We fly stunt and demonstration shows over lakes, and we build our own rigs. I want a board that a rider stands on and flies: an electric multirotor hoverboard for one person of 65 kg, good for 90 seconds in the air. I'd like at least a tenth more lift than the loaded weight. Our riders are trained and balance by themselves, so keep the software between them and the machine to a minimum. They must be able to turn the board left and right, and they need one hand free. We'd build two a year. It's a premium machine: weight and safety come before price.

Riders wear their own snowboard boots in ordinary strap bindings with the 4 x 4 disc (four M6 on a 40 mm square), feet 0.55 to 0.75 m apart. The trailer bed takes 2.8 x 1.8 m, blades included, and two people have to lift the board, so no more than 40 kg ready to fly. Strapped-in feet can work against each other with 50 N m, and a frightened hand can grip a control with 400 N. Neither may damage anything.

We land on pontoons and on the shore. A level drop of 5 cm with the rider on is routine and should leave no mark. After a level drop of 20 cm I'll accept changing a part, but the blades must not have touched anything. Expect spray, and no water left standing in the landing gear. The rider must be able to stop all the drives at once without relying on software, and must get a warning he can't miss at least 20 seconds before the power runs out.

# The design

## What has to be lifted

My goal for the empty craft is 28 kg. The packs (12.5 kg), motors (8.0), propellers (1.1), controllers with capacitors (1.1) and bindings (1.5) already make 24 kg. With the frame and leads I expect about 34 kg, to be weighed. With rider and boots that is about 101 kg, or 990 N.

Eight rotors at 150 N give 1,200 N, 1.21 times that weight. The 150 N is an estimate for a 590 x 305 propeller at 6,000 rpm.

## Eight rotors, hung below the arms

| Option | Result | Verdict |
|---|---|---|
| Four rotors of 880 mm, the largest that fit 1.8 m | About 5 % less power, but 300 N at 454 mm from the foot or more: at least 136 N m on every arm. About 15 N m per motor | Rejected |
| Eight of 590 mm | 150 N x 0.685 m = 103 N m on the longest arm, 5.4 N m per motor | Chosen |
| Blades above the arms | They run about 45 mm above the deck, some 30 mm from the boot's toe | Rejected |
| Blades below the arms | Feet stand above them, but they are only about 100 mm off the ground | Chosen |

Each foot stands on a hub with two long arms, 27° off the board's length, and two short arms straight fore and aft. Neighbouring discs clear each other by 32, 49 and 70 mm. The front four turn one way and the rear four the other, so their reaction torques cancel.

## Turning with the feet

Yaw by motor speed needs a mixer in the software. Instead, the bar between the hubs twists, so one half's thrust leans forward and the other's back. At 4° each way in hover the couple is 2 x 495 N x sin 4° x 0.635 m = 44 N m.

The bar must be soft in twist and stiff in bending. A closed aluminium tube, 58 mm across with a 1 mm wall, bends about as little, but 50 N m turns it less than half a degree. An open cross in 7075-T6, with a 5 mm web 58 high and 2.5 mm side fins, gives an estimated 380 N m/rad: 50 / 380 = 0.13 rad, or 7.5°. At full thrust the rotors put 600 N x 0.345 m = 207 N m of bending into it at each hub's face; the weight of rider and frame keeps it below that everywhere. Over I = 81,300 mm⁴ that is 74 MPa. The oval covers are bonded by their ribs only and split lengthwise, so they add little stiffness.

## Landing on metal

With the legs' estimated stiffness, a 5 cm drop puts about 1.95 kN on each foot. I design for 2.4 kN, as no landing is even. A solid nylon leg 54 mm thick would see 2,400 x 252 / 15,460 = 39 MPa at its root, against the 45 MPa that sintered nylon bears, which leaves little for a harder drop.

So one 10 mm bow of 7075-T6 runs from foot to foot under each hub, on two M6 bolts, and the moment between the feet stays in metal. At the bolt holes it sees 2,400 x 272.5 x 15 / 22,260 = 441 MPa, and the knee's curve raises that to about 500 on its inner edge, right at yield. Thin shells make the legs round and carry the ground contact.

## Arms and drives

The arms are 0.8 mm aluminium cones, 65 mm across at the long arm's root and 34 at the tip. Thrust puts 35 MPa into them, below what even annealed 6061 holds. A key at each end of the skin keeps the motor axes upright.

| Rotor shaft | Needed | Available |
|---|---|---|
| Torque | 5.4 N m | 6.4 N m rated |
| Current at full thrust | 110 A | 150 A controller, 125 A fuse |
| Charge for 90 s at full thrust | 2.75 Ah | 5 Ah |

There is no gearing. The lower bearing takes the thrust. Each motor has two 5-cell packs in series and its own fuse and plug, so a fault in one power circuit costs one drive, and the one that is cut to balance it. The controllers hang within the rotor's radius, in its inflow.

## One hand on the power

A sprung pair of pliers sets all eight drives together; letting go means idle. A Hall sensor with two channels reads the angle. At full thrust two bumpers on the grips meet under the middle of the hand. Without them, 400 N at 88 mm would put 2.5 kN on the small stop pin.

The stop button opens a loop that gates all eight control pulses without the computer's processor; the controllers' own firmware then stops the motors. A vibration motor beside it gives the battery alarm. Two fused feeds from different drives supply the computer. When a drive's telemetry ceases, or shows its speed or current falling away from the others', the computer stops the pulses of that drive and of the one diagonally opposite; this firmware is still to be written.

## Pieces and processes

At two boards a year, no tooling pays.

| Piece | Material | Process | What it asks of the shape |
|---|---|---|---|
| Bar spar, leg bows | 7075-T6 | milled | pockets open to the cutter |
| Hubs, noses, leg shells, bar covers | PA12 | powder printed | openings for the powder |
| Arm skins | 6061-T6 | laser-cut, rolled, welded | plain cones, grooves for the bead |
| Cross mounts | 7075-T6 | milled | features from one side |
| Drive discs, propeller washers, leg caps | 6061-T6 | turned | round |
| Handles | stainless 304 | laser-cut, reamed | flat |
| Pivot sleeve and nut | brass | turned | hexagon bar |
| Grips, cases, lids, pivot cap | PA12 | powder printed | loose powder can leave |
| Pads, gaskets | foam | laser-cut | flat profiles |
| Pivot washer | acetal | laser-cut | flat |
| Throttle spring | stainless 304 | coiled | plain coil |
| Computer board | FR4, four layers | etched | flat |

Motors, propellers, controllers, packs, plugs, fuses, bindings and the sensor are bought.

## Leads, assembly, service

Power leads run from the packs to plugs that hang at the hubs, then along the arms' undersides. Ties hold the phase leads clear of the turning cans. The throttle cable loops past the boot and is tied to the binding and the bar.

The covers go on the spar first, then the hubs, with the binding screws as locating pins. The arms are bonded with all eight motor seats clamped to one flat table. Legs, drives, packs, bindings, throttle and propellers follow, and the cord webs between the arms come last. Bows, motors and propellers come off with screws and nuts, once the leads and ties in their way are freed; a pack needs its tape cut.

## Check against the brief

| Target | Verdict |
|---|---|
| 65 kg rider, a tenth of spare lift | To be tested; 1.21 by estimate, 1.14 with rails and floats at 40 kg |
| 90 s | To be tested; the charge lasts 164 s at full thrust by estimate |
| 2.8 x 1.8 m | Met without the rails: 2.47 x 1.59 m, 1.60 at full twist; to be checked with them |
| 40 kg | About 34 kg by estimate without rails and floats, to be weighed; over my own 28 kg goal |
| Stance, binding pattern | Met: 660 mm, M6 on 40 x 40 |
| Turning; one hand free | Yaw to be flown; the free hand is missed in a deep crouch, when it gathers the cable |
| Minimum of software | Planned: one throttle value for all eight drives, no mixing or balancing; added are only arming at idle, the choice between the sensor's channels, the paired cut-off, the alarm, and easing all drives down when 10 s of charge are left |
| 50 N m from the feet | To be tested; about 70 MPa of shear by estimate |
| 400 N grip | To be tested; 14 MPa on the bumpers' tips |
| 5 cm drop | To be tested; 1.95 kN, or 2.03 at 40 kg, against 2.4 kN |
| 20 cm drop | At risk: by estimate the board sinks about 35 mm, and the legs' tips, which also tilt up, rise from 47 to about 100 mm against it, within 10 mm of the short arms' blades. The legs must be led clear of those discs, or the rotors set higher. Strength to be tested; needs about 235 J, or 250 at 40 kg, the bows take an estimated 290 J while bending |
| Spray, drainage | Legs drain; motor bearings have only shields, to be tested |
| Stop without software | Missed in part: the gate needs none, but the controllers' own firmware must stop the motors when the pulses cease. The loop must cut the supply to their transistor drivers directly, which takes different controllers |
| 20 s warning | Planned at 30 s; firmware still to be written |
| Premium price | Not costed |

Weak spots that can't stay as they are:
- A lost rotor cannot be made up. The computer then cuts the diagonally opposite one too, so that the board sinks without tipping over, on 6 x 150 = 900 N against up to 1,050 N, and floats must keep it from pulling the strapped-in rider under; a trial in shallow water must show that he gets out of the straps when it lies capsized on top of him. A short-arm pair still twists the bar with 150 x 0.5 = 75 N m, more than the feet's 50 N m can hold, so the board turns as it sinks; the height from which that is safe has to be found by dropping it into water with a dummy. A broken telemetry core sets off the same cut with all eight drives sound, as the computer cannot tell the two apart.
- The blades have no guards, and a landing tilted more than about 7° sideways puts one on the ground. A rail round each half, outside and below the blade tips, must touch down first; the trailer leaves 0.10 m for it at the sides and 0.16 m at the ends, and its strength, with that of the arms it bends, has to be worked out.
- In a deep crouch the throttle cable sinks onto the arms and webs, so the rider must gather it. A coiled length in the cable must take up the slack; its pull on the hand has to be tried.

Open points, none of them in the model that follows:
- No rider flies before the direct stop, the floats, the rails, the coiled cable and legs that stay clear of the blades are in, and the paired cut-off and the battery alarm are written and tried.
- Rails and floats share the 6 kg left up to 40 kg.

design.py (build123d, millimetres) builds the pieces and their assembly, and ends with product, the parts list, where each made piece names the folder of its shop programs. Its other words: bodies: what moves as one, the first standing still; joins: how the copies of a body hold; joints: a tree, each at 0 in the pose drawn; stops: copies that meet at the end of a range; springs: their two ends; cables: drawn only; order: each copy with the way it comes from, and how far; show: about six seconds of the product at work; flexes: a piece that bends as the hinge; carries: the load of its use; yearly: how many are made in a year; spec: the ratings, loads, sizes and flows of such a product; drives: what moves each axis; tools: tool points with their payload; balances: it walks, flies, swims or balances. Part 1 of 3:

FILE: design.py
"""Stand-on electric octocopter board: two foot hubs on a twisting centre bar, eight hanging rotors and a pliers throttle."""

import functools
import math

from build123d import *


# ---- Layout: x from foot to foot, toes toward -y
HUB_X = 330
LONG_ARM, LONG_ANGLE = 685, 27
SHORT_ARM, SHORT_ANGLE = 500, 90
ARM_Z = 210  # the level underside of all arms
BAR_Z = 240
DECK_Z = 276
TWIST, TWIST_TORQUE = 8, 50  # degrees each way under the newton metres of a rider's full effort
GLUE, RIB_GLUE = 0.35, 0.2  # bond lines of the frame's sockets, and of the shells' ribs

CONE_SLOPE = 1.8
SKIN_END, SKIN_R, SKIN_T = 95, 17, 0.8  # the small end: from the motor's axis, and its radius
LONG_SKIN, SHORT_SKIN = 490, 290
SEAM = 0.1  # root gap of the weld along the underside
SPIGOT_L, SPIGOT_WALL, SPIGOT_TAPER = 45, 2.5, 2  # the wall thickens toward the hub
KEY_W, KEY_L, KEY_PLAY = 5, 6, 0.15  # a key in a notch at each end of a skin keeps the motor's axis upright
BEAD_W, BEAD_H = 5, 0.8  # room for the weld in spigots and noses
NOSE_LAP, NOSE_WALL = 40, 3.5
NOSE_ROWS = [  # x from the motor's axis, width, bottom, top, corner radius
    (-135, 41.5, -3.5, 39, 20.5), (-105, 40, -3.5, 37.5, 19.5), (-75, 38, -2.5, 33, 16), (-45, 36, -1, 27, 12),
    (-15, 36, -1, 22, 10), (12, 34, -1, 18, 8), (34, 20, -1, 11, 5)]
NOSE_FLAT = 48  # the seat reaches so far inward
SLEEVE_D, SLEEVE_L, EAR_PROUD = 6, 14, 0.3  # each washer squeezes its ear down onto a metal sleeve, which takes the rest of the preload
EAR_D, EAR_H, WASHER_M4 = 12, SLEEVE_L + EAR_PROUD, 0.8

HUB_ROWS = [  # y, inner x, outer x, bottom, top, corner radius; z from the arms' underside
    (0, -38, 60, -5, 65, 24), (38, -38, 53, -5, 65, 25), (74, -33, 37, -4, 61, 28), (104, -28, 28, -1.5, 54.5, 27.5)]
HUB_WALL, HUB_RIB = 4, 3
DECK_W, DECK_L, DECK_X = 92, 104, 8
STUB_L = 80
COLLAR, COLLAR_L = [(19, -4), (37, 22), (37, DECK_Z - ARM_Z)], 22  # y, z of the frame round the spar's way in
BINDING_HOLES = 40  # snowboard 4 x 4 pattern, M6

LEG_BEND, LEG_DIVE, LEG_STRAIGHT, LEG_STEP = 265, 56, 58, 13
LEG_RADII = (27, 25, 22.5, 20.5, 18.5, 16, 14, 13)
LEG_FOOT_Y, LEG_FOOT_Z = 350, 15.5  # lowest point of the centre line
LEG_WALL, LEG_RIB, LEG_KEEL, LEG_GAP, LEG_BOSS = 1.2, 2, 6, 1.5, 56
LEG_NOTCH, LEG_DRAIN, LEG_DRAIN_PITCH = 16, 4, 12  # water runs through a notch in each rib, and out of two holes beside the keel
LEG_WRAPS, WRAP_W, WRAP_H = (2, 3, 4, 6), 8, 0.6
LEG_CAP_D, LEG_CAP_L, LEG_CAP_HEAD, LEG_CAP_H = 18, 10, 22, 3
BOW_T, BOW_DEPTHS, BOW_KNEE, BOW_RISE, BOW_PLAY = 10, (30, 18, 8), 80, 18, 0.1  # depths at the knee, halfway down and at the tip, which rises at BOW_RISE
BOW_BOLT_AT, BOW_HOLE, BOW_GRIP, BOW_SPOT, WASHER_M6 = 21, 6.6, 32, 16, 1.6  # degrees round the knee; M6

BAR_L, BAR_W, BAR_T = 580, 76, 1
BAR_SIDE_R, BAR_CROWN_R = 24, 36
BAR_SIDE_Y = BAR_W / 2 - BAR_SIDE_R
BAR_CROWN_Z = BAR_SIDE_Y - (BAR_CROWN_R - BAR_SIDE_R) * math.sqrt(2)
BAR_H = 2 * (BAR_CROWN_Z + BAR_CROWN_R)
SHELL_L, SHELL_SEAM, SHELL_LIP, SHELL_RIBS, SHELL_PITCH = BAR_L / 2 - 2, 0.4, 1.5, 6, 52
SPAR_W, SPAR_H, SPAR_WEB, SPAR_FIN, SPAR_FILLET, SPAR_CORNER = 56, 58, 5, 2.5, 10, 11
SPAR_END, SPAR_FLANGE, SPAR_RISER = 80, 8, 5  # within each hub a riser leads from the side fins up to a flange under the deck

# ---- Motor: 80 mm outrunner, z = 0 at its mounting face, shaft down
CAN_D, CAN_T, RING_TOP, CAN_TOP, BELL_TOP = 80, 2, -3, -21, -52
BELL_D, BELL_END, BELL_VANES = 92, -77, 8
SHAFT_D, SHAFT_TOP, SHAFT_END, THREAD_TOP = 10, 12, -126, -90
SHOULDER_T = 2  # of the shaft, between the thrust bearing and the bell
PILOT_D, PILOT_H, BASE_T, MOTOR_PCD = 26, 3, 8, 40
TUBE_D, TUBE_END = 32, -60
STACK_TOP, STACK_H, STATOR_D, TEETH, TOOTH_W = -23, 26, 70.8, 24, 2.8
YOKE_T, SHOE_T, SLOT_MOUTH = 2.5, 1, 2
COIL_RADII, COIL_END, COIL_GAP = (25, 34), 3, 0.8  # five turns a tooth, in two parallel stars
POLES, MAGNET_T, MAGNET_W = 28, 2, 7
LEAD_X, LEAD_PITCH, LEAD_Z = -26, 6, 3
BEARING_6000, BEARING_6900 = (26, 8, 15), (22, 6, 13.8)  # outside, width, inner ring
CLIP_GROOVE, CLIP_T = 9.6, 1  # DIN 471 10 x 1
CROSS_T, CROSS_ARM, CROSS_HUB, CROSS_PCD, CROSS_FILLET = 6, 13, 40, 64, 5
CROSS_SPAN = CROSS_PCD + CROSS_ARM
CROSS_SINK, CROSS_SUNK = 9.4, 0.22  # ISO 10642 M4: countersink, and how deep the head lies in it

# ---- Propeller and its clamp
PROP_D, PROP_HUB_D, PROP_HUB_H = 590, 40, 13
BLADE_ROWS = [  # radius, chord, angle, thickness; a pitch of 305, which takes 5.4 N m at 6000 rpm
    (14, 22, 12, 8), (45, 34, 22, 7), (85, 52, 26, 6), (130, 58, 20.5, 5), (180, 55, 15, 4.5), (230, 46, 12, 3.8),
    (272, 32, 10, 2.6), (PROP_D / 2, 12, 9.5, 1)]
AEROFOIL = [(-0.6, 0), (-0.25, 0.75), (0.1, 1), (0.33, 0.6), (0.4, 0.05), (0.33, -0.1), (0.1, 0), (-0.25, 0.15)]  # 4 % camber
DISC_D, DISC_T = 36, 3
DRIVE_PCD, DRIVE_PIN, DRIVE_PIN_HOLE, DRIVE_PIN_L, DRIVE_PIN_IN = 23, 3, 2.98, 14, 6
WASHER_D, WASHER_TOP_D, WASHER_T, WASHER_RIM, CLAMP_BORE = 34, 20, 4, 1.5, 10.1

# ---- Speed controller, under each arm; x from the motor's axis
TIE_XS, TIE_W, TIE_T = (-250, -165), 4.8, 1.3
ESC_X, ESC_L, ESC_W, ESC_TOP, PCB_T = sum(TIE_XS) / 2, 121, 36, -18, 1.6
SINK_L, SINK_H = 50, 13
CUP_D, CUP_L, POWER_CUP_Y, PHASE_CUP_Y = 7, 12, 11, 10
CUP_Z = ESC_TOP - PCB_T - CUP_D / 2 + 0.5
PAD_L, PAD_R, PAD_RISE = 25, 21, 3
CAPS_D, CAPS_L, CAPS_X, CAPS_Z, CAPS_RIBS = 21, 85, -286, -44, 14
CAPS_TIE_X, CAPS_PAD_L, CAPS_PAD_W = -300, 15, 16  # one tie draws the capacitors against their pad, and grips the leads beside it

# ---- Leads under the arms; x from the motor's axis
POWER_D, PHASE_D, SIGNAL_D, FEED_D, CORE_D = 6, 5, 2, 3, 1.2
LOOM_X, LOOM_Z, LOOM_W = -423, -5.5, 20  # where a tie holds them to a long arm
PHASE_TIE_X = -CAN_D / 2 - 6  # a tie holds the motor's leads up against the nose, clear of the turning can
BULLET_X, BULLET_Z, BULLET_PITCH, BULLET_D, BULLET_L, BULLET_CUP = -92, -10.5, 10, 9, 32, 6

# ---- Packs, tape and plugs
PACK_L, PACK_W, PACK_H, PACK_CELLS = 140, 50, 45, 5
PACK_NOSE, PACK_NOSE_W, PACK_NOSE_H, PACK_LEADS = 8, 30, 24, 15  # the block over the cells' tabs; two leads leave its flank, so far apart
PACK_XS, PACK_Y, PACK_TOP = (71, 221), 26, 200
PACK_PAD_L, PACK_PAD_W, PACK_PAD_T = 100, 36, 8
TAPE_W, TAPE_T, TAPE_PITCH, CREASE_H = 48, 0.6, 86, 1
CREASES = [(-14, 2), (-6, 3), (3, 2), (11, 2.5)]  # place and width of the folds along a band
PLUG_W, PLUG_H, PLUG_L, SOCKET_L, PLUG_NOSE, POLE_Y = 25, 13, 24, 32, 14, 6  # two 7 mm bullets, each in a shell of its own, dovetailed side by side
LONG_PLUG, SHORT_PLUG = (44, 34, -48, 0), (-56, 112, -20, 90)  # where they hang in their leads at a hub, and how they are turned
FUSE_L, FUSE_W, FUSE_T, FUSE_Y, FUSE_SOCKET = 42, 13, 26, 58, 16  # holder for a MIDI fuse, with a 6 mm bullet socket for each pack
FUSE_PITCH = PACK_H - PACK_LEADS
TAP_D, TAP_L = 7, 24  # sleeved fuse at the start of each of the computer's feeds
BALANCE_L, BALANCE_T, BALANCE_W = 8, 4.5, 16  # JST XH, six poles

# ---- Computer pod behind the bar
POD_L, POD_W, POD_H, POD_X, POD_Y = 130, 66, 30, TAPE_PITCH, 56
FOOT_X, FOOT_L, FOOT_W = TAPE_PITCH / 2, 24, 24  # it bridges a band of tape on two feet
CASE_WALL, CASE_R, CASE_LID, CASE_BOSS, BOARD_POST = 2, 5, 4, 12, 7
GASKET_T, GASKET_W, GASKET_SET, GASKET_STOP = 3, 4, 2, 6  # posts round the screws stop the lid when the foam has given a third
POD_TOP = POD_H + GASKET_SET + CASE_LID
SCREW_PILOT, PILOT_DEPTH, SCREW_CLEAR = 2.3, 11, 3.3  # for 2.9 tapping screws
BOARD_L, BOARD_W, BOARD_R, BOARD_X, BOARD_Y, BOARD_Z, BOARD_HOLES, BOARD_HOLE = 100, 46, 2, -3, 7, 10, (92, 38), 3.2
OUTPUT_PITCH, OUTPUT_Y, HAND_SOCKET, HAND_CORES = 8, -16, (45, 0), 10  # latching JST XA sockets on the board
SOCKET_PITCH, SOCKET_TOP = 2.5, PCB_T + 10
LAMP_AT, LAMP_PIPE_D, VENT_AT, VENT_HOLE, MEMBRANE_D = (-32, 17), 3, (30, 17), 3, 9
OUTPUT_XS, FEED_XS = [(3.5 - k) * OUTPUT_PITCH for k in range(8)], (4.5 * OUTPUT_PITCH, -4.5 * OUTPUT_PITCH)
GROMMET_X, GROMMET_Y, GROMMET_HOLE, GROMMET_PITCH, GLAND_HOLE = 31, -20.5, 16, 6, 12.5  # the leads' plugs pass the grommets' holes
POD_GLAND, SEAL_D, SEAL_Z, SEAL_L = (8, 15), 9.8, 5, 11

# ---- Bindings and boots; z from the deck
STANCE = 7  # toes turned out
BASE_W, BASE_TOE, BASE_HEEL, BASE_H, BASE_WALL, HIGHBACK_T = 130, -145, 80, 8, 6, 5
BASE_SIDE = [(-122, 0), (-118, 18), (-95, 32), (-25, 32), (40, 72), (62, 72), (62, 47), (80, 30), (80, 0)]
RAIL_AT, RAIL_SLOPE, RAIL_W = (13, 42.5), 33, 22.5  # y, z of the middle of the side wall's rail, over its window
BINDING_DISC, FOOTBED_T = 96, 6
HEEL_Y, HEEL_Z, HEEL_H, STRAP_T, STRAP_W = 62, 50, 30, 3, 22
ANKLE = dict(y=50, z=62, angle=31, half=BASE_W / 2 + STRAP_T, leg=58, crown=78, pad=58)
TOE = dict(y=-88, z=20, angle=64, half=BASE_W / 2, leg=26, crown=54, pad=42)
SOLE_T, TREAD_PITCH, TREAD_DEPTH, LACES = 16, 22, 4, (25, 68, 111)
BOOT_FULLNESS = 0.72
BOOT_ROWS = [  # z, toe y, heel y, half width, lean toward the other foot
    (30, -170, 116, 56, 0), (56, -162, 117, 56, 0), (78, -128, 117, 54, 0), (100, -84, 116, 54, 0), (126, -52, 115, 55, 1),
    (158, -35, 115, 56, 5), (192, -29, 115, 59, 11), (226, -27, 116, 62, 18), (260, -26, 117, 65, 26), (294, -25, 119, 68, 34)]
HIGHBACK_ROWS = [(HEEL_Z, HEEL_Y, 60, 0), (HEEL_Z + HEEL_H, HEEL_Y, 60, 0), (170, 60, 62, 7), (275, 54, 72, 29)]  # z, centre y, radius, lean

# ---- Throttle: the pivot is the z axis, the handles point along x
THROTTLE_AT, THROTTLE_TILT, SQUEEZE = (-295, -60, 1142), 15, 25
HANDLE_T, HEAD_D, TANG_Y, TANG_W, JAW_L = 3, 40, 17, 10, 36
HANDLE_L, LEVER_L, LEVER_Z = 162, 122, 3.55
JOURNAL_D, JOURNAL_L, JOURNAL_PLAY, JOURNAL_PRESS, JOURNAL_WASHER = 16, 3.65, 0.05, 0.04, (22, 0.5)
NUT_AF, NUT_H, NUT_D, NUT_PITCH, NUT_RELIEF, FLANGE_T = 19, 6, 14, 1, 1.5, 3  # M14 x 1
STOP_R, STOP_D, STOP_HOLE, STOP_SLOT, STOP_SPARE = 14, 4, 3.97, 4.6, 3
CAP_PCD, CAP_H, CAP_SEAT, CAP_SCREW = 32, 16, 5.3, 2.5
SET_SCREW_Z, SET_SCREW_L, INSERT_X, INSERT_L = 11, 10, 11.5, 6
GRIP_X, GRIP_W, GRIP_H = 34, 16, 17
BUMPER_X, BUMPER_D = 88, 8  # the grips meet here at full thrust, under the middle of the hand
SPRING_X, SPRING_D, SPRING_WIRE, SPRING_COILS, SPRING_L, SPRING_FREE = 44, 14, 1.1, 8, 36, 50  # 10 N at idle
POT_D, POT_H, POT_BUSH, POT_PITCH, POT_BUSH_L, POT_SHAFT, POT_FLAT, POT_L, POT_LEAD = 22, 12, 10, 0.75, 10, 6, 4.5, 28, 3  # 22 mm Hall potentiometer, M10 x 0.75
POT_NUT_AF, POT_NUT_H, POT_RELIEF = 12, 2, 1  # the body is turned until both channels read idle, and its nut locks it against the sleeve
BOX_L, BOX_W, BOX_H, BOX_X, BOX_Y = 86, 52, 26, 132, 6
BOX_TOP = BOX_H + GASKET_SET + CASE_LID
BOX_SCREWS, BOX_GLAND_Y, BOX_LEAD, BOX_LEAD_HOLE = (7, 18), -3, (-8, 16), 6
BOX_PANEL, BOX_SEAM_X, BOX_RECESS, EYE_AT, EYE_D, EYE_HOLE = (21, 38, -17, 17), -26, 0.6, (BOX_L / 2 + 3, -1, 4), 9, 4
BUTTON_AT, GUARD_D, GUARD_H = (8, 12), 21, 5  # a collar keeps the hand's edge off the button
SHAKER_D, SHAKER_L, SHAKER_AT = 9, 25, (-6, -15, 8)  # vibration motor
WRIST_AT, WRIST_LEAN, WRIST_D, WRIST_W, WRIST_T, BUCKLE_X, LEASH_D = (-279, 40, 1230), 25, 64, 16, 2, (40, 60), 2.5
CABLE_D, CABLE_IN = 6, 8  # and how far it reaches into the cases
CABLE_LOOP = [(-277, 110, 1036), (-318, 90, 955), (-353, 60, 800), (-357, -10, 645), (-380, -35, 520), (-425, -90, 431), (-487, -128, 376), (-526, -88, 342),
              (-493, -42, 324), (-442, -31, 320)]  # from the hand to the binding
CABLE_WAY = [(-385, 100, 316), (-330, 145, 305), (-240, 70, 284), (-190, 10, 280), (-129, 0, 277.4), (-96, 4, 278.4), (-58, 36, 274)]
CABLE_LIE = 16  # it lies straight so far along the binding's outer wall, where a tie keeps its slack from the blades

# ---- String webs: distances from the motor's axis
WEB_ROUNDS, WEB_LONG, WEB_SHORT, CORD_D = 7, (144, 62), (52, 46), 2  # first round and pitch

BOTTOM = (Align.CENTER, Align.CENTER, Align.MIN)
TOP = (Align.CENTER, Align.CENTER, Align.MAX)


def sin(angle):
    return math.sin(math.radians(angle))


def cos(angle):
    return math.cos(math.radians(angle))


def outline(points, plane=Plane.XZ, corner=0):
    with BuildSketch(plane) as sketch:
        Polygon(*points, align=None)
        if corner:
            fillet(sketch.vertices(), corner)
    return sketch.sketch


def rounded(plane, u0, u1, v0, v1, corner):
    with BuildSketch(plane) as sketch:
        with Locations(((u0 + u1) / 2, (v0 + v1) / 2)):
            RectangleRounded(u1 - u0, v1 - v0, corner)
    return sketch.sketch


def ring(plane, outer, inner=0):
    with BuildSketch(plane) as sketch:
        Circle(outer / 2)
        if inner:
            Circle(inner / 2, mode=Mode.SUBTRACT)
    return sketch.sketch


def level(z):
    return Plane.XY.offset(z)


# ---------------------------------------------------------------- Frame

CONE = Pos(-SKIN_END, 0, SKIN_R) * Rot(0, CONE_SLOPE, 0)  # the skin's small end, seen from the motor seat
HUB_ARMS = [(way * angle, length, skin) for angle, length, skin in ((LONG_ANGLE, LONG_ARM, LONG_SKIN), (SHORT_ANGLE, SHORT_ARM, SHORT_SKIN)) for way in (-1, 1)]
LEG_MOUTH_Y = LEG_FOOT_Y - LEG_BEND * sin(LEG_DIVE) - LEG_STRAIGHT * cos(LEG_DIVE)
LEG_MOUTH_Z = LEG_FOOT_Z + LEG_BEND * (1 - cos(LEG_DIVE)) + LEG_STRAIGHT * sin(LEG_DIVE)
LEG_SEATS = [Rot(0, 0, turn) * Pos(0, LEG_MOUTH_Y, LEG_MOUTH_Z - ARM_Z) * Rot(90 - LEG_DIVE, 0, 0) for turn in (0, 180)]
LEG_CENTRE = Vector(LEG_FOOT_Y, LEG_FOOT_Z + LEG_BEND - ARM_Z)  # y, z of the middle of a leg's arc, seen from the hub
BOW_Z = HUB_ROWS[0][3] - BOW_DEPTHS[0] / 2
KNEE_CENTRE = Vector(LEG_MOUTH_Y - (BOW_Z + ARM_Z - LEG_MOUTH_Z) * cos(LEG_DIVE) / sin(LEG_DIVE) - BOW_KNEE * math.tan(math.radians(LEG_DIVE / 2)), BOW_Z - BOW_KNEE)
BOW_BOLTS = [(s * (KNEE_CENTRE.X + BOW_KNEE * sin(BOW_BOLT_AT)), KNEE_CENTRE.Y + BOW_KNEE * cos(BOW_BOLT_AT)) for s in (-1, 1)]
SPAR_L = BAR_L + 2 * SPAR_END
SPAR_SCREWS = [Pos(side * HUB_X + s * BINDING_HOLES / 2, t * BINDING_HOLES / 2, 0) for side in (-1, 1) for s in (-1, 1) for t in (-1, 1)]


def cone_r(x):
    """The skin's outer radius; x is 0 at its small end and negative toward the hub."""
    return SKIN_R - x * math.tan(math.radians(CONE_SLOPE))


def arm_section(x):
    """Width, bottom, top and corner radius of an arm, x from the motor's axis."""
    for a, b in zip(NOSE_ROWS, NOSE_ROWS[1:]):
        if a[0] <= x <= b[0]:
            return [p + (q - p) * (x - a[0]) / (b[0] - a[0]) for p, q in zip(a[1:], b[1:])]
    r = cone_r(x + SKIN_END)
    return 2 * r, 0, 2 * r, r


def cone(x0, x1, inset, place=Location()):
    """Half the section of the arm's cone between two stations, to be revolved."""
    return outline([(x0, 0), (x1, 0), (x1, cone_r(x1) - inset), (x0, cone_r(x0) - inset)], Plane(place))


def make_skin(length):
    with BuildPart() as skin:
        revolve(cone(-length, 0, 0), Axis.X)
        revolve(cone(-length, 0, SKIN_T), Axis.X, mode=Mode.SUBTRACT)
        with Locations((-length / 2, 0, 0)):
            Box(length, SEAM, 2 * cone_r(-length), align=TOP, mode=Mode.SUBTRACT)
        with Locations((-length, 0, 0), (0, 0, 0)):
            Box(2 * KEY_L, KEY_W, 2 * cone_r(-length), align=BOTTOM, mode=Mode.SUBTRACT)
    return skin.part


def make_long_arm_skin():
    return make_skin(LONG_SKIN)


def make_short_arm_skin():
    return make_skin(SHORT_SKIN)


def along_cone(place, x0, x1, inner, outer, width, turn=0):
    """A strip on top of the arm's cone, or turned to its underside; inner and outer count from the skin's outer face."""
    with BuildPart() as strip:
        corners = [(x0, cone_r(x0) + inner), (x1, cone_r(x1) + inner), (x1, cone_r(x1) + outer), (x0, cone_r(x0) + outer)]
        extrude(outline(corners, Plane(place * Rot(90 + turn, 0, 0))), width / 2, both=True)
    return strip.part


def cross():
    with BuildSketch() as sketch:
        Circle(CROSS_HUB / 2)
        for turn in (45, -45):
            SlotOverall(CROSS_SPAN, CROSS_ARM, rotation=turn)
        armpits = sketch.vertices().filter_by(lambda v: math.hypot(v.X, v.Y) < CROSS_HUB / 2 + 0.01 and abs(v.Y) > 0.01)
        fillet(armpits, CROSS_FILLET)
    return sketch.sketch


def make_arm_nose():
    """Sleeve over the skin that flattens into the motor seat."""
    with BuildPart() as nose:
        loft([rounded(Plane.YZ.offset(x), -w / 2, w / 2, z0, z1, r) for x, w, z0, z1, r in NOSE_ROWS])
        Box(2 * NOSE_FLAT, 2 * NOSE_FLAT, 10, align=TOP, mode=Mode.SUBTRACT)
        extrude(cross(), CROSS_T)
        with PolarLocations(CROSS_PCD / 2, 4, 45):
            Cylinder(EAR_D / 2, EAR_H, align=BOTTOM)
            Cylinder(SLEEVE_D / 2 + 0.25, 3 * EAR_H, mode=Mode.SUBTRACT)
        extrude(ring(Plane.XY, PILOT_D - 0.3), -2)  # pilot in the cross mount
        chamfer(nose.faces().filter_by(Plane.XY).sort_by(Axis.Z)[0].edges(), 0.5)
        extrude(ring(level(-2), PILOT_D - 5), SHAFT_TOP - CROSS_T + 4, mode=Mode.SUBTRACT)  # room for the shaft collar
        throat = (-SKIN_END - 2, 2 * SKIN_R, 0, 2 * SKIN_R, SKIN_R - 0.5)
        loft([rounded(Plane.YZ.offset(x), NOSE_WALL - w / 2, w / 2 - NOSE_WALL, NOSE_WALL, z1 - NOSE_WALL, r - NOSE_WALL - 1)
              for x, w, _, z1, r in (throat, *NOSE_ROWS[2:5])], mode=Mode.SUBTRACT)
        mouth = cone_r(-NOSE_LAP) + GLUE
        socket = [(-NOSE_LAP - 2, 0), (0, 0), (0, SKIN_R + GLUE), (-NOSE_LAP + 1.5, mouth - 0.05), (-NOSE_LAP - 2, mouth + 1)]
        revolve(outline(socket, Plane(CONE)), Axis.X.located(CONE), mode=Mode.SUBTRACT)
        add(along_cone(CONE, -NOSE_LAP - 2, 0, -1, GLUE + BEAD_H, BEAD_W, 180), mode=Mode.SUBTRACT)
        add(along_cone(CONE, 0.5 - KEY_L, 1, -2 * SKIN_T, 1, KEY_W - 2 * KEY_PLAY))
    return nose.part


def oval(plane, inset=0.0):
    """The centre bar's section: four arcs, with short flats on the diagonals."""
    side, crown = BAR_SIDE_R - inset, BAR_CROWN_R - inset
    a = Vector(BAR_SIDE_Y + side * cos(45), side * sin(45))
    b = Vector(crown * cos(45), BAR_CROWN_Z + crown * sin(45))
    with BuildSketch(plane) as sketch:
        with BuildLine():
            for s in (1, -1):
                ThreePointArc((s * a.X, -a.Y), (s * (BAR_W / 2 - inset), 0), (s * a.X, a.Y))
                ThreePointArc((-b.X, s * b.Y), (0, s * (BAR_H / 2 - inset)), (b.X, s * b.Y))
                for t in (1, -1):
                    Line((s * a.X, t * a.Y), (s * b.X, t * b.Y))
        make_face()
    return sketch.sketch


def spar_section(plane, play, end=False):
    """The spar's outline with room round it: a cross between the hubs, and at its ends a T, whose top bears on the deck."""
    top = SPAR_H / 2 + (0 if end else play)
    low, high = (SPAR_H / 2 - SPAR_FLANGE - play, top) if end else (-SPAR_FIN / 2 - play, SPAR_FIN / 2 + play)
    with BuildSketch(plane) as sketch:
        for half, z0, z1 in ((SPAR_WEB / 2, -SPAR_H / 2 - play, top), (SPAR_W / 2, low, high)):
            with Locations((0, (z0 + z1) / 2)):
                Rectangle(2 * (half + play), z1 - z0)
        fillet(sketch.vertices().filter_by(lambda v: abs(v.X) < SPAR_WEB + play and abs(v.Y) < SPAR_H / 2 - 1), SPAR_FILLET - play)
    return sketch.sketch


def spar_pocket(x0, x1, side, floor, way):
    """The room beside the web, open upward (way 1) or downward (way -1)."""
    with BuildPart() as pocket:
        extrude(rounded(level(floor), x0, x1, *sorted((side * SPAR_WEB / 2, side * SPAR_W)), SPAR_CORNER), way * SPAR_H)
        fillet(pocket.faces().sort_by(Axis.Z)[::way][0].edges(), SPAR_FILLET)
    return pocket.part


def make_bar_spar():
    """Torsion spring from foot to foot, in one piece; the bindings are screwed through the decks into its flanges."""
    with BuildPart() as spar:
        Box(SPAR_L, SPAR_W, SPAR_H)
        for side in (-1, 1):
            add(spar_pocket(-BAR_L / 2, BAR_L / 2, side, SPAR_FIN / 2, 1), mode=Mode.SUBTRACT)
            add(spar_pocket(-SPAR_L, SPAR_L, side, -SPAR_FIN / 2, -1), mode=Mode.SUBTRACT)
            for x0, x1 in ((-SPAR_L, -BAR_L / 2 - SPAR_RISER), (BAR_L / 2 + SPAR_RISER, SPAR_L)):
                add(spar_pocket(x0, x1, side, SPAR_H / 2 - SPAR_FLANGE, -1), mode=Mode.SUBTRACT)
        with Locations(*SPAR_SCREWS):
            Hole(6 / 2)
    return spar.part


def make_bar_shell():
    """One of four covers. Only its ribs are bonded to the spar, so that it adds little to the twist rate."""
    with BuildPart() as shell:
        extrude(oval(Plane.YZ), SHELL_L / 2, both=True)
        with BuildPart(mode=Mode.SUBTRACT):
            extrude(oval(Plane.YZ, BAR_T), SHELL_L / 2, both=True)
            Box(SHELL_L, 2 * SHELL_LIP, BAR_H, mode=Mode.SUBTRACT)
            with GridLocations(SHELL_PITCH, 0, SHELL_RIBS, 1):
                Box(BAR_T, BAR_W, BAR_H, mode=Mode.SUBTRACT)
        extrude(spar_section(Plane.YZ, RIB_GLUE), SHELL_L / 2, both=True, mode=Mode.SUBTRACT)
        split(bisect_by=Plane.ZX.offset(SHELL_SEAM / 2))
    return shell.part


def hub_body(wall=0):
    rows = [(-y, *rest) for y, *rest in HUB_ROWS[:0:-1]] + HUB_ROWS
    end = HUB_ROWS[-1][0] - wall
    return [rounded(Plane.XZ.offset(max(-end, min(y, end))), x0 + wall, x1 - wall, z0 + wall, z1 - 1.6 * wall, r - 1.3 * wall) for y, x0, x1, z0, z1, r in rows]


def bow_side(plane, play=0.0):
    """The bow's outline, as seen along the bar from its hub: level, round the knee, straight, then tapering along the leg's arc."""
    knee = lambda angle, up: KNEE_CENTRE + Vector(sin(angle), cos(angle)) * (BOW_KNEE + up)
    arc = lambda angle, up: LEG_CENTRE - Vector(sin(angle), cos(angle)) * (LEG_BEND - up)
    root, middle, tip = (depth / 2 + play for depth in BOW_DEPTHS)
    with BuildSketch(plane) as sketch:
        with BuildLine():
            for s in (1, -1):
                Line((-KNEE_CENTRE.X, BOW_Z + s * root), knee(0, s * root))
            for hand in (1, -1):
                hither = lambda *points: [(hand * p.X, p.Y) for p in points]
                for s in (1, -1):
                    ThreePointArc(*hither(*(knee(k * LEG_DIVE / 2, s * root) for k in range(3))))
                    Line(*hither(knee(LEG_DIVE, s * root), arc(LEG_DIVE, s * root)))
                    ThreePointArc(*hither(arc(LEG_DIVE, s * root), arc((LEG_DIVE - BOW_RISE) / 2, s * middle), arc(-BOW_RISE, s * tip)))
                ThreePointArc(*hither(arc(-BOW_RISE, tip), arc(-BOW_RISE - math.degrees(tip / LEG_BEND), 0), arc(-BOW_RISE, -tip)))
        make_face()
    return sketch.sketch


def make_leg_bow():
    """Landing spring. It springs back from 2.4 kN on each foot."""
    with BuildPart() as bow:
        extrude(bow_side(Plane.XY), BOW_T / 2, both=True)
        with Locations(*BOW_BOLTS):
            Hole(BOW_HOLE / 2)
    return bow.part


def make_hub():
    """Foot hub: deck, four arm roots, a socket for the spar, and two slotted bosses for the bow."""
    deck, mouth, axis = DECK_Z - ARM_Z, BAR_L / 2 - HUB_X, BAR_Z - ARM_Z
    bar = lambda x: Plane((mouth + x, 0, axis), (0, 1, 0), (1, 0, 0))
    collar = outline(COLLAR + [(-y, z) for y, z in COLLAR[::-1]], Plane.YZ.offset(mouth), 5)
    roots = [(Rot(0, 0, turn) * Pos(length, 0, 0) * CONE, skin) for turn, length, skin in HUB_ARMS]
    fit = lambda x: cone_r(x) - SKIN_T - GLUE
    with BuildPart() as hub:
        loft(hub_body())
        for place, skin in roots:
            back, tip = -skin - (STUB_L if skin == LONG_SKIN else STUB_L / 4), -skin + SPIGOT_L
            stub = [(back, 0), (tip, 0), (tip, fit(tip) - 1), (tip - 1, fit(tip - 1)), (-skin, fit(-skin)), (-skin, cone_r(-skin)), (back, cone_r(back))]
            revolve(outline(stub, Plane(place)), Axis.X.located(place))
            add(along_cone(place, -skin, tip + 1, -SKIN_T - GLUE - BEAD_H, 0, BEAD_W, 180), mode=Mode.SUBTRACT)
            add(along_cone(place, -skin - 1, -skin + KEY_L - 0.5, -3, -0.15, KEY_W - 2 * KEY_PLAY))
        for seat in LEG_SEATS:
            extrude(ring(Plane(seat), 2 * LEG_RADII[0]), LEG_BOSS)
        extrude(rounded(level(deck - 16), DECK_X - DECK_W / 2 + 1, DECK_X + DECK_W / 2, -DECK_L / 2, DECK_L / 2, 20), 20)
        split(bisect_by=level(deck), keep=Keep.BOTTOM)
        with BuildPart(mode=Mode.SUBTRACT):  # the hollow, less the socket's walls and a bulkhead over the bow
            loft(hub_body(HUB_WALL))
            for place, skin in roots:
                tip = -skin + SPIGOT_L
                extrude(ring(Plane(place * Pos(tip + 1, 0, 0) * Rot(0, -90, 0)), 2 * (fit(tip) - SPIGOT_WALL)), SPIGOT_L + STUB_L - 10, taper=SPIGOT_TAPER)
            extrude(spar_section(bar(0), GLUE + HUB_RIB, end=True), 2 * SPAR_END, mode=Mode.SUBTRACT)
            Box(HUB_RIB, 2 * HUB_ROWS[-1][0], 2 * deck, mode=Mode.SUBTRACT)
        extrude(collar, COLLAR_L, dir=(1, 0, 0))
        extrude(spar_section(bar(0), GLUE, end=True), SPAR_END + GLUE, mode=Mode.SUBTRACT)
        porch = SPAR_RISER + SPAR_CORNER  # room for the riser and its fillets
        door = [(s * (SPAR_W / 2 + GLUE), z) for s, z in ((1, -SPAR_FILLET - 2), (1, SPAR_H / 2), (-1, SPAR_H / 2), (-1, -SPAR_FILLET - 2))]
        extrude(outline(door, bar(0)), porch, mode=Mode.SUBTRACT)
        loft([spar_section(bar(x), GLUE + more, end=True) for x, more in ((0, 1), (1, 0))], mode=Mode.SUBTRACT)
        for drop in (0, BOW_DEPTHS[0] / 2):
            extrude(bow_side(Plane.YZ.shift_origin((0, 0, -drop))), BOW_T / 2 + BOW_PLAY, both=True, mode=Mode.SUBTRACT)
        for s in (-1, 1):
            with Locations(*[Pos(s * LEG_RADII[0], y, z) * Rot(0, 90 * s, 0) for y, z in BOW_BOLTS]):
                CounterBoreHole(BOW_HOLE / 2, BOW_SPOT / 2, LEG_RADII[0] - BOW_GRIP / 2, LEG_RADII[0])
        with Locations((0, 0, deck)), GridLocations(BINDING_HOLES, BINDING_HOLES, 2, 2):
            Cylinder(6.6 / 2, 3 * SPAR_FLANGE, align=TOP, mode=Mode.SUBTRACT)
    return hub.part


def leg_station(k):
    """Place k along the leg: 0 is its shoulder, 1 the start of the arc."""
    turn = (k - 1) * LEG_STEP
    return Pos(0, LEG_BEND * (1 - cos(turn)), -LEG_STRAIGHT - LEG_BEND * sin(turn)) * Rot(turn, 0, 0) if k else Location()


LEG_TIP = leg_station(len(LEG_RADII) - 1)


def make_leg():
    """Tapering shell that is threaded onto the bow. Ribs hold it there, and a keel carries the foot's load up to the bow."""
    stations = [Plane(leg_station(k)) for k in range(len(LEG_RADII))]
    foot = leg_station(1 + LEG_DIVE / LEG_STEP) * Rot(90, 0, 0)
    with BuildPart() as leg:
        loft([ring(plane, 2 * r) for plane, r in zip(stations, LEG_RADII)])
        for k in LEG_WRAPS:
            extrude(ring(stations[k], 2 * (LEG_RADII[k] + WRAP_H)), WRAP_W / 2, both=True)
        with BuildPart(mode=Mode.SUBTRACT):
            loft([ring(plane, 2 * (r - LEG_WALL)) for plane, r in zip(stations, LEG_RADII)])
            for plane, r in zip(stations[1:-1], LEG_RADII[1:-1]):
                with BuildSketch(plane):
                    Circle(LEG_RADII[0])
                    with Locations((0, -r)):
                        Circle(LEG_NOTCH / 2, mode=Mode.SUBTRACT)
                extrude(amount=LEG_RIB / 2, both=True, mode=Mode.SUBTRACT)
            extrude(ring(stations[-1], 2 * LEG_RADII[0]), LEG_CAP_L + 2, both=True, mode=Mode.SUBTRACT)
            keel = rounded(stations[3], -LEG_KEEL / 2, LEG_KEEL / 2, -LEG_RADII[0], 0, 1)
            revolve(keel, Axis((0, LEG_BEND, -LEG_STRAIGHT), (1, 0, 0)), 4 * LEG_STEP, mode=Mode.SUBTRACT)
        extrude(bow_side(Plane(LEG_SEATS[0].inverse() * Location(Plane.YZ)), RIB_GLUE), BOW_T / 2 + RIB_GLUE, both=True, mode=Mode.SUBTRACT)
        split(bisect_by=level(-LEG_GAP), keep=Keep.BOTTOM)
        with Locations(LEG_TIP):
            Cylinder(LEG_CAP_D / 2 + GLUE, 2 * LEG_CAP_L + 1, mode=Mode.SUBTRACT)
        with Locations(foot), GridLocations(LEG_DRAIN_PITCH, 0, 2, 1):
            Cylinder(LEG_DRAIN / 2, LEG_RADII[0], align=BOTTOM, mode=Mode.SUBTRACT)
    return leg.part


def make_leg_cap():
    r, head = LEG_CAP_D / 2, LEG_CAP_HEAD / 2
    with BuildPart() as cap:
        revolve(outline([(0, -LEG_CAP_H), (head, -LEG_CAP_H), (head, 0), (r, 0), (r, LEG_CAP_L - 1), (r - 1, LEG_CAP_L), (0, LEG_CAP_L)]), Axis.Z)
        fillet(cap.faces().sort_by(Axis.Z)[0].edges(), LEG_CAP_H - 1)
    return cap.part


# ---------------------------------------------------------------- Rotor drive

def make_cross_mount():
    with BuildPart() as mount:
        extrude(cross(), -CROSS_T)
        Hole(PILOT_D / 2)
        chamfer(mount.faces().sort_by(Axis.Z)[-1].edges(), 0.3)
        with PolarLocations(MOTOR_PCD / 2, 4, 45):
            CounterSinkHole(4.5 / 2, CROSS_SINK / 2, counter_sink_angle=90)
        with PolarLocations(CROSS_PCD / 2, 4, 45):
            Hole(4 / 2)
    return mount.part


def make_motor_base():
    """Vented end plate with the bearing tube."""
    rim, tube, pilot = CAN_D / 2 - CAN_T - 0.5, TUBE_D / 2, PILOT_D / 2 - 0.03
    (big, big_w, _), (small, small_w, _) = BEARING_6000, BEARING_6900
    section = [(small / 2, PILOT_H), (pilot - 0.5, PILOT_H), (pilot, PILOT_H - 0.5), (pilot, 0), (30, 0), (rim, RING_TOP), (rim, -BASE_T), (tube + 1, -BASE_T),
               (tube + 1, STACK_TOP), (tube, STACK_TOP), (tube, TUBE_END), (big / 2, TUBE_END), (big / 2, TUBE_END + big_w), (big / 2 - 2, TUBE_END + big_w),
               (big / 2 - 2, -BASE_T), (small / 2 - 1.5, -BASE_T), (small / 2 - 1.5, PILOT_H - small_w), (small / 2, PILOT_H - small_w)]
    with BuildPart() as base:
        revolve(outline(section), Axis.Z)
        with BuildSketch(level(1)):
            with PolarLocations(27.5, 4):
                RectangleRounded(12, 20, 3)
            with PolarLocations(31, 4, 45):
                Circle(4)
            with PolarLocations(MOTOR_PCD / 2, 4, 45):
                Circle(4 / 2)
        extrude(amount=-BASE_T - 1, mode=Mode.SUBTRACT)
    return base.part


def make_motor_stator():
    with BuildPart() as stator:
        with BuildSketch(level(STACK_TOP)):
            Circle(STATOR_D / 2)
            Circle(STATOR_D / 2 - SHOE_T, mode=Mode.SUBTRACT)
            with PolarLocations(STATOR_D / 2, TEETH, 180 / TEETH):
                Rectangle(6, SLOT_MOUTH, mode=Mode.SUBTRACT)  # slot mouths
            Circle(TUBE_D / 2 + YOKE_T)
            with PolarLocations((TUBE_D + STATOR_D) / 4, TEETH):
                Rectangle((STATOR_D - TUBE_D) / 2 - SHOE_T, TOOTH_W)
            Circle(TUBE_D / 2, mode=Mode.SUBTRACT)
        extrude(amount=-STACK_H)
    return stator.part


def make_motor_windings():
    """A coil on each tooth, widening with its slots; the links between them, and three leads out through the base."""
    half = lambda r: r * math.tan(math.pi / TEETH) - COIL_GAP / 2
    with BuildPart() as coil:
        loft([rounded(Plane.YZ.offset(r), -half(r), half(r), STACK_TOP - STACK_H - COIL_END, STACK_TOP + COIL_END, COIL_END - 0.5) for r in COIL_RADII], ruled=True)
        with Locations((0, 0, STACK_TOP)):
            Box(STATOR_D, TOOTH_W, STACK_H, align=TOP, mode=Mode.SUBTRACT)
    with BuildPart() as windings:
        with PolarLocations(0, TEETH):
            add(coil.part)
        extrude(ring(level(STACK_TOP + COIL_END - 0.5), -2 * LEAD_X + 7, -2 * LEAD_X - 5), 3)
        with Locations((LEAD_X, 0, STACK_TOP + 5)), GridLocations(0, LEAD_PITCH, 1, 3):
            Cylinder(2, LEAD_Z + 2 - STACK_TOP - 5, align=BOTTOM)
    return windings.part


def make_motor_magnets():
    """A neodymium segment for each pole, on their spacer ring."""
    outer = CAN_D - 2 * CAN_T
    gap = math.pi * outer / POLES - MAGNET_W
    with BuildPart() as magnets:
        extrude(ring(level(STACK_TOP), outer, outer - 2 * MAGNET_T), -STACK_H - 1)
        with Locations((0, 0, STACK_TOP)), PolarLocations(outer / 2, POLES):
            Box(4 * MAGNET_T, gap, STACK_H, align=TOP, mode=Mode.SUBTRACT)
    return magnets.part


def make_motor_can():
    with BuildPart() as can:
        extrude(ring(level(CAN_TOP), CAN_D, CAN_D - 2 * CAN_T), BELL_TOP - CAN_TOP)
    return can.part


def make_motor_ring():
    """Aluminium ring that stiffens the open end of the can."""
    r, bore = CAN_D / 2, CAN_D / 2 - CAN_T
    section = [(bore, RING_TOP), (r - 0.6, RING_TOP), (r, RING_TOP - 0.6), (r, CAN_TOP), (bore, CAN_TOP),
               (bore, CAN_TOP - 1.5), (bore - 1.5, CAN_TOP - 1.5), (bore - 1.5, CAN_TOP + 2), (bore, CAN_TOP + 3.5)]
    with BuildPart() as end_ring:
        revolve(outline(section), Axis.Z)
    return end_ring.part


def make_motor_bell():
    """End bell; its spokes are the vanes of a fan that draws air through the windings."""
    r, bore = BELL_D / 2, CAN_D / 2 - CAN_T
    rim = [(bore - 2, BELL_TOP + 1.5), (bore, BELL_TOP + 1.5), (bore, BELL_TOP), (r - 3, BELL_TOP), (r - 0.8, BELL_TOP - 5), (r, BELL_END + 3), (r - 2, BELL_END),
           (r - 4, BELL_END), (r - 2.5, BELL_END + 4), (r - 3.5, BELL_TOP - 4), (bore - 2, BELL_TOP - 3)]
    hub = [(SHAFT_D / 2, TUBE_END - SHOULDER_T), (BEARING_6000[2] / 2, TUBE_END - SHOULDER_T), (DISC_D / 2, TUBE_END - 6), (DISC_D / 2, BELL_END), (SHAFT_D / 2, BELL_END)]
    with BuildPart() as bell:
        revolve(outline(rim), Axis.Z)
        revolve(outline(hub), Axis.Z)
        with Locations((0, 0, BELL_END + 1)):
            with PolarLocations(DISC_D / 2 - 1, BELL_VANES):
                Box(r - DISC_D / 2 - 1, 3, 9, align=(Align.MIN, Align.CENTER, Align.MIN))
        with Locations((0, 0, BELL_END)), PolarLocations(DRIVE_PCD / 2, 2, 90):
            Cylinder(DRIVE_PIN / 2 + 0.05, DRIVE_PIN_IN + 1, align=BOTTOM, mode=Mode.SUBTRACT)
    return bell.part


def make_motor_shaft():
    """The propeller nut clamps the bell against the shoulder, so that its preload stays out of the bearings."""
    r, groove, shoulder = SHAFT_D / 2, CLIP_GROOVE / 2, BEARING_6000[2] / 2
    section = [(0, SHAFT_TOP), (r - 0.5, SHAFT_TOP), (r, SHAFT_TOP - 0.5), (r, PILOT_H + CLIP_T + 0.1), (groove, PILOT_H + CLIP_T + 0.1), (groove, PILOT_H), (r, PILOT_H),
               (r, TUBE_END), (shoulder, TUBE_END), (shoulder, TUBE_END - SHOULDER_T), (r, TUBE_END - SHOULDER_T), (r, SHAFT_END + 1), (r - 1, SHAFT_END), (0, SHAFT_END)]
    with BuildPart() as shaft:
        revolve(outline(section), Axis.Z)
    return shaft.part


def make_motor_circlip():
    with BuildPart() as clip:
        with BuildSketch(level(PILOT_H)):
            with Locations((0, 0.4)):
                Circle(CLIP_GROOVE / 2 + 1.5)
            with Locations((0, -CLIP_GROOVE / 2 - 0.5)):
                RectangleRounded(8.4, 4, 1)
                Rectangle(2.4, 6, mode=Mode.SUBTRACT)
            Circle(CLIP_GROOVE / 2, mode=Mode.SUBTRACT)
        extrude(amount=CLIP_T)
    return clip.part


def make_motor_collar():
    with BuildPart() as collar:
        extrude(ring(level(PILOT_H + CLIP_T), 18, SHAFT_D), 7)
        chamfer(collar.faces().sort_by(Axis.Z)[-1].outer_wire().edges(), 1)
    return collar.part


def make_inner_ring(bearing):
    _, width, shoulder = bearing
    with BuildPart() as inner:
        extrude(ring(Plane.XY, shoulder, SHAFT_D), width)
    return inner.part


def make_outer_ring(bearing):
    """Outer ring with its balls and shields."""
    outside, width, shoulder = bearing
    land, gap = outside / 2 - 2, shoulder / 2 + 0.05
    with BuildPart() as outer:
        revolve(outline([(outside / 2, 0), (outside / 2, width), (land, width), (land, width - 0.3), (gap, width - 0.3), (gap, 0.3), (land, 0.3), (land, 0)]), Axis.Z)
    return outer.part


def make_drive_disc():
    with BuildPart() as disc:
        extrude(ring(Plane.XY, DISC_D, CLAMP_BORE), -DISC_T)
        chamfer(disc.edges().filter_by(GeomType.CIRCLE).filter_by(lambda e: e.radius > CLAMP_BORE), 0.3)
        with PolarLocations(DRIVE_PCD / 2, 2, 90):
            Hole(DRIVE_PIN_HOLE / 2)
    return disc.part


def make_propeller_washer():
    r, bore = WASHER_D / 2, CLAMP_BORE / 2
    with BuildPart() as washer:
        revolve(outline([(bore, 0), (r, 0), (r, WASHER_RIM), (WASHER_TOP_D / 2, WASHER_T), (bore, WASHER_T)]), Axis.Z)
    return washer.part


def blade_section(way, radius, chord, angle, thickness):
    plane = Plane(Rot(0, 0, way) * Pos(radius, 0, -3.5) * Rot(angle, 0, 0) * Location(Plane.YZ))
    points = [(u * chord, v * thickness) for u, v in AEROFOIL]
    with BuildSketch(plane) as sketch:
        with BuildLine():
            Spline(*points, points[0])
        make_face()
    return sketch.sketch


@functools.cache
def make_front_propeller():
    """Turns anticlockwise, seen from above."""
    with BuildPart() as propeller:
        Cylinder(PROP_HUB_D / 2, PROP_HUB_H)
        for way in (0, 180):
            loft([blade_section(way, *row) for row in BLADE_ROWS])
        Hole(SHAFT_D / 2 + 0.03)
        with Locations((0, 0, PROP_HUB_H / 2)), PolarLocations(DRIVE_PCD / 2, 2, 90):
            Hole(DRIVE_PIN / 2 + 0.05, DRIVE_PIN_L - DRIVE_PIN_IN - DISC_T + 1)
    return propeller.part


def make_rear_propeller():
    with BuildPart() as propeller:
        add(mirror(make_front_propeller(), Plane.XZ, mode=Mode.PRIVATE))
    return propeller.part


# ---------------------------------------------------------------- Power

def make_controller_board():
    """Circuit board with the transistor bridge on top and solder cups at both ends."""
    with BuildPart() as board:
        extrude(rounded(level(ESC_TOP), -ESC_L / 2, ESC_L / 2, -ESC_W / 2, ESC_W / 2, 2), -PCB_T)
        with Locations((0, 0, ESC_TOP)), GridLocations(SINK_L / 3, ESC_W / 2 - 2, 3, 2):
            Box(14, 12, 4, align=BOTTOM)
        cups = [(-1, y * POWER_CUP_Y) for y in (-1, 1)] + [(1, y * PHASE_CUP_Y) for y in (-1, 0, 1)]
        with Locations(*[(end * (ESC_L - CUP_L) / 2, y, CUP_Z) for end, y in cups]):
            Cylinder(CUP_D / 2, CUP_L, rotation=(0, 90, 0))
    return board.part


def make_controller_heat_sink():
    with BuildPart() as sink:
        with Locations((0, 0, ESC_TOP - PCB_T)):
            Box(SINK_L, ESC_W, SINK_H, align=TOP)
        with Locations((0, 0, ESC_TOP - PCB_T - 3)), GridLocations(0, ESC_W / 6 - 0.25, 1, 6):
            Box(SINK_L, 4, SINK_H, align=TOP, mode=Mode.SUBTRACT)
    return sink.part


def make_capacitor_pack():
    """Four capacitors in a ribbed sleeve, on two stiff leads."""
    with BuildPart() as pack:
        Cylinder(CAPS_D / 2, CAPS_L, rotation=(0, 90, 0))
        fillet(pack.edges().filter_by(GeomType.CIRCLE), 2)
        for k in range(1, CAPS_RIBS):
            extrude(ring(Plane.YZ.offset((k / CAPS_RIBS - 0.5) * CAPS_L), CAPS_D + 2, CAPS_D - 1.4), 0.7, both=True, mode=Mode.SUBTRACT)
        with Locations((ESC_X - (ESC_L - CUP_L) / 2 - CAPS_X + 4, 0, 0)), GridLocations(0, 9, 1, 2):
            Cylinder(1.5, ESC_TOP - PCB_T - CAPS_Z, align=BOTTOM)
    return pack.part


def make_controller_pad():
    with BuildPart() as pad:
        with BuildSketch():
            Rectangle(ESC_W, PAD_RISE - ESC_TOP, align=(Align.CENTER, Align.MIN))
            with Locations((0, PAD_R - ESC_TOP + 0.3)):
                Circle(PAD_R, mode=Mode.SUBTRACT)
        extrude(amount=PAD_L / 2, both=True)
    return pad.part


def capacitor_seat(play=0.0):
    """The arm and the capacitors, cut at their tie."""
    r = cone_r(CAPS_TIE_X + SKIN_END - TIE_W / 2)
    return [ring(Plane((0, r, 0)), 2 * r + play), ring(Plane((0, CAPS_Z, 0)), CAPS_D + play)]


def make_capacitor_pad():
    with BuildPart() as pad:
        with BuildSketch():
            with Locations((0, CAPS_Z)):
                Rectangle(CAPS_PAD_W, PAD_RISE - CAPS_Z, align=(Align.CENTER, Align.MIN))
            add(capacitor_seat(-0.6), mode=Mode.SUBTRACT)
        extrude(amount=CAPS_PAD_L / 2, both=True)
    return pad.part

def band(inside, thickness):
    """The outline of a strap that is drawn tight round these sections."""
    with BuildSketch() as taut:
        make_hull([edge for section in inside for edge in section.edges()])
    with BuildSketch() as strap:
        add(taut.sketch)
        offset(amount=thickness)
        add(taut.sketch, mode=Mode.SUBTRACT)
    return strap.sketch


def make_controller_tie(x):
    r = cone_r(x + SKIN_END - TIE_W / 2)
    board = rounded(Plane.XY, -ESC_W / 2 - 0.1, ESC_W / 2 + 0.1, ESC_TOP - PCB_T - 0.1, 0, 0.3)
    with BuildPart() as tie:
        extrude(band([ring(Plane((0, r, 0)), 2 * r + 0.1), board], TIE_T), TIE_W / 2, both=True)
        with Locations((ESC_W / 2 - 5, ESC_TOP - PCB_T - 1)):
            Box(8, 5.6, 6, align=(Align.CENTER, Align.MAX, Align.CENTER))
    return tie.part


def make_capacitor_tie():
    with BuildPart() as tie:
        extrude(band(capacitor_seat(0.1), TIE_T), TIE_W / 2, both=True)
        with Locations((CAPS_D / 2 + 0.8, CAPS_Z - 3)):
            Box(5.6, 8, 6, align=(Align.MIN, Align.CENTER, Align.CENTER))
    return tie.part


def make_loom_tie():
    r = cone_r(LOOM_X + SKIN_END - TIE_W / 2)
    leads = rounded(Plane.XY, -LOOM_W / 2, LOOM_W / 2, LOOM_Z - POWER_D / 2 - 0.2, 0, POWER_D / 2)
    with BuildPart() as tie:
        extrude(band([ring(Plane((0, r, 0)), 2 * r + 0.1), leads], TIE_T), TIE_W / 2, both=True)
        with Locations((0, LOOM_Z - POWER_D / 2 - 1)):
            Box(8, 5.6, 6, align=(Align.CENTER, Align.MAX, Align.CENTER))
    return tie.part


def make_phase_tie():
    width, low, high, r = arm_section(PHASE_TIE_X - TIE_W / 2)
    nose = rounded(Plane.XY, -width / 2, width / 2, low, high + 0.05, r)
    leads = rounded(Plane.XY, -LEAD_PITCH - PHASE_D / 2, LEAD_PITCH + PHASE_D / 2, LEAD_Z - CROSS_T - PHASE_D / 2 - 0.2, 0, PHASE_D / 2)
    with BuildPart() as tie:
        extrude(band([nose, leads], TIE_T), TIE_W / 2, both=True)
        with Locations((width / 2 + 0.8, (low + high) / 2)):
            Box(5.6, 8, 6, align=(Align.MIN, Align.CENTER, Align.CENTER))
    return tie.part


def make_bullet_plug():
    """A pair of 6.5 mm bullets in their sleeves, which pull apart to change a motor; drawn mated as one"""
    r, half, lead = BULLET_D / 2, BULLET_L / 2, PHASE_D / 2
    side = [(half - BULLET_CUP, 0), (half - BULLET_CUP, lead), (half, lead), (half, lead + 0.5), (half - 4, r), (0.3, r), (0.3, r - 0.6)]
    with BuildPart() as plug:
        revolve(outline(side + [(-x, y) for x, y in side[::-1]], Plane.XY), Axis.X)
    return plug.part


def make_pack():
    """Five pouch cells in a sleeve; the tabs are under the block at +x, and each lead ends in a bullet."""
    cell = PACK_H / PACK_CELLS
    with BuildPart() as pack:
        extrude(rounded(Plane.YZ, -PACK_W / 2, PACK_W / 2, -PACK_H / 2, PACK_H / 2, 3), PACK_L / 2, both=True)
        with Locations(*[(0, y * PACK_W / 2, (k - PACK_CELLS / 2) * cell) for y in (-1, 1) for k in range(1, PACK_CELLS)]):
            Box(PACK_L, 1, 1, rotation=(45, 0, 0), mode=Mode.SUBTRACT)
        extrude(rounded(Plane.YZ.offset(PACK_L / 2), -PACK_NOSE_W / 2, PACK_NOSE_W / 2, -PACK_NOSE_H / 2, PACK_NOSE_H / 2, 2), PACK_NOSE)
    return pack.part


def make_pack_pad():
    with BuildPart() as pad:
        extrude(rounded(Plane.XY, -PACK_PAD_L / 2, PACK_PAD_L / 2, -PACK_PAD_W / 2, PACK_PAD_W / 2, 4), PACK_PAD_T)
    return pad.part


def make_tape():
    """Several turns of cloth tape round packs and bar; z runs along the bar's axis."""
    half, top = PACK_Y + PACK_W / 2 + 0.05, PACK_TOP - BAR_Z
    packs = rounded(Plane.XY, -half, half, top - 2 * PACK_H - 0.05, top, 3)
    with BuildPart() as tape:
        turns, fold = (band([packs, oval(Plane.XY, -0.05)], thickness) for thickness in (TAPE_T, TAPE_T + CREASE_H))
        extrude(turns, TAPE_W / 2, both=True)
        for z, width in CREASES:
            extrude(Pos(0, 0, z) * fold, width / 2, both=True)
    return tape.part


def plug_section(inset=0):
    """Round on one side only, so that the halves mate one way round."""
    with BuildSketch(Plane.YZ) as section:
        Rectangle(PLUG_W - 2 * inset, PLUG_H - 2 * inset)
        fillet(section.vertices().group_by(Axis.X)[-1], 5 - inset)
        if not inset:  # the joint between the two shells
            with GridLocations(0, PLUG_H, 1, 2):
                Rectangle(0.8, 0.8, rotation=45, mode=Mode.SUBTRACT)
    return section.sketch


def make_power_socket():
    with BuildPart() as socket:
        extrude(plug_section(), SOCKET_L, dir=(1, 0, 0))
        extrude(plug_section(1.2), PLUG_NOSE + 0.5, dir=(1, 0, 0), mode=Mode.SUBTRACT)
    return socket.part


def make_power_plug():
    with BuildPart() as plug:
        extrude(plug_section(), PLUG_L, dir=(-1, 0, 0))
        extrude(plug_section(1.2), PLUG_NOSE, dir=(1, 0, 0))
    return plug.part


def make_fuse():
    """Links a drive's two packs: it is pushed onto one bullet of each, along -x."""
    with BuildPart() as fuse:
        extrude(rounded(Plane.YZ, -FUSE_W / 2, FUSE_W / 2, -FUSE_L / 2, FUSE_L / 2, 4), FUSE_T)
        fillet(fuse.faces().sort_by(Axis.X)[-1].edges(), 2)
        with Locations(Plane.ZY), GridLocations(FUSE_PITCH, 0, 2, 1):
            Hole(POWER_D / 2, FUSE_SOCKET)
    return fuse.part


def make_tap_fuse():
    with BuildPart() as fuse:
        Cylinder(TAP_D / 2, TAP_L, rotation=(0, 90, 0))
        chamfer(fuse.edges().filter_by(GeomType.CIRCLE), 1.2)
    return fuse.part


def make_balance_plug():
    with BuildPart() as plug:
        Box(BALANCE_L, BALANCE_T, BALANCE_W)
        with Locations(Plane.YZ.offset(-BALANCE_L / 2)), GridLocations(0, SOCKET_PITCH, 1, PACK_CELLS + 1):
            Box(1, 1, BALANCE_L, mode=Mode.SUBTRACT)
    return plug.part


# ---------------------------------------------------------------- Computer pod and hand box

def case_screws(length, width):
    return [(s * (length / 2 - CASE_R), t * (width / 2 - CASE_R)) for s in (-1, 1) for t in (-1, 1)]


def case_rim(length, width, wall):
    """The wall of a small case, with a screw boss in each corner."""
    with BuildSketch() as room:
        Rectangle(length - 2 * wall, width - 2 * wall)
        with Locations(*case_screws(length, width)):
            Circle(CASE_BOSS / 2, mode=Mode.SUBTRACT)
    with BuildSketch() as rim:
        RectangleRounded(length, width, CASE_R)
        add(room.sketch, mode=Mode.SUBTRACT)
    return rim.sketch


def make_case(length, width, height):
    with BuildPart() as case:
        extrude(rounded(Plane.XY, -length / 2, length / 2, -width / 2, width / 2, CASE_R), CASE_WALL)
        extrude(case_rim(length, width, CASE_WALL), height)
        with Locations(*[(x, y, height + GASKET_SET) for x, y in case_screws(length, width)]):
            Cylinder(GASKET_STOP / 2, GASKET_SET, align=TOP)
            Hole(SCREW_PILOT / 2, PILOT_DEPTH)
    return case.part


def make_gasket(length, width):
    with BuildPart() as gasket:
        extrude(case_rim(length, width, GASKET_W), GASKET_T)
        with Locations(*case_screws(length, width)):
            Hole(GASKET_STOP / 2)
    return gasket.part


def make_lid(length, width):
    with BuildPart() as lid:
        extrude(rounded(Plane.XY, -length / 2, length / 2, -width / 2, width / 2, CASE_R), CASE_LID)
        chamfer(lid.faces().sort_by(Axis.Z)[-1].edges(), 0.8)
        with Locations(*case_screws(length, width)):
            Hole(SCREW_CLEAR / 2 + 0.15)
    return lid.part


BOARD_SCREWS = [(s * BOARD_HOLES[0] / 2, t * BOARD_HOLES[1] / 2) for s in (-1, 1) for t in (-1, 1)]
POD_GLAND_SEAT = Pos(POD_L / 2, *POD_GLAND) * Rot(0, 90, 0)


def make_pod():
    """Its two feet are bonded to one cover of the bar."""
    bar = Plane((0, 0, BAR_SIDE_Y - POD_Y), (0, 1, 0), (1, 0, 0))
    with BuildPart() as pod:
        with GridLocations(2 * FOOT_X, 0, 2, 1):
            Box(FOOT_L, FOOT_W, POD_Y - BAR_SIDE_Y - BAR_SIDE_R / 2, align=TOP)
        extrude(ring(bar, 2 * BAR_SIDE_R + GLUE), POD_L, both=True, mode=Mode.SUBTRACT)
        with GridLocations(2 * FOOT_X, 0, 2, 1):
            Box(FOOT_L, FOOT_W - 2 * CASE_WALL, POD_Y - BAR_W / 2 - CASE_WALL, align=TOP, mode=Mode.SUBTRACT)
        add(make_case(POD_L, POD_W, POD_H))
        with Locations((BOARD_X, BOARD_Y, BOARD_Z)), Locations(*BOARD_SCREWS):
            Cylinder(BOARD_POST / 2, BOARD_Z - 1, align=TOP)
            Hole(SCREW_PILOT / 2, BOARD_Z - 1.3)
        with Locations((-GROMMET_X, GROMMET_Y, CASE_WALL), (GROMMET_X, GROMMET_Y, CASE_WALL)):
            Hole(GROMMET_HOLE / 2, CASE_WALL)
        with Locations(POD_GLAND_SEAT):
            Hole(GLAND_HOLE / 2, CASE_WALL)
    return pod.part
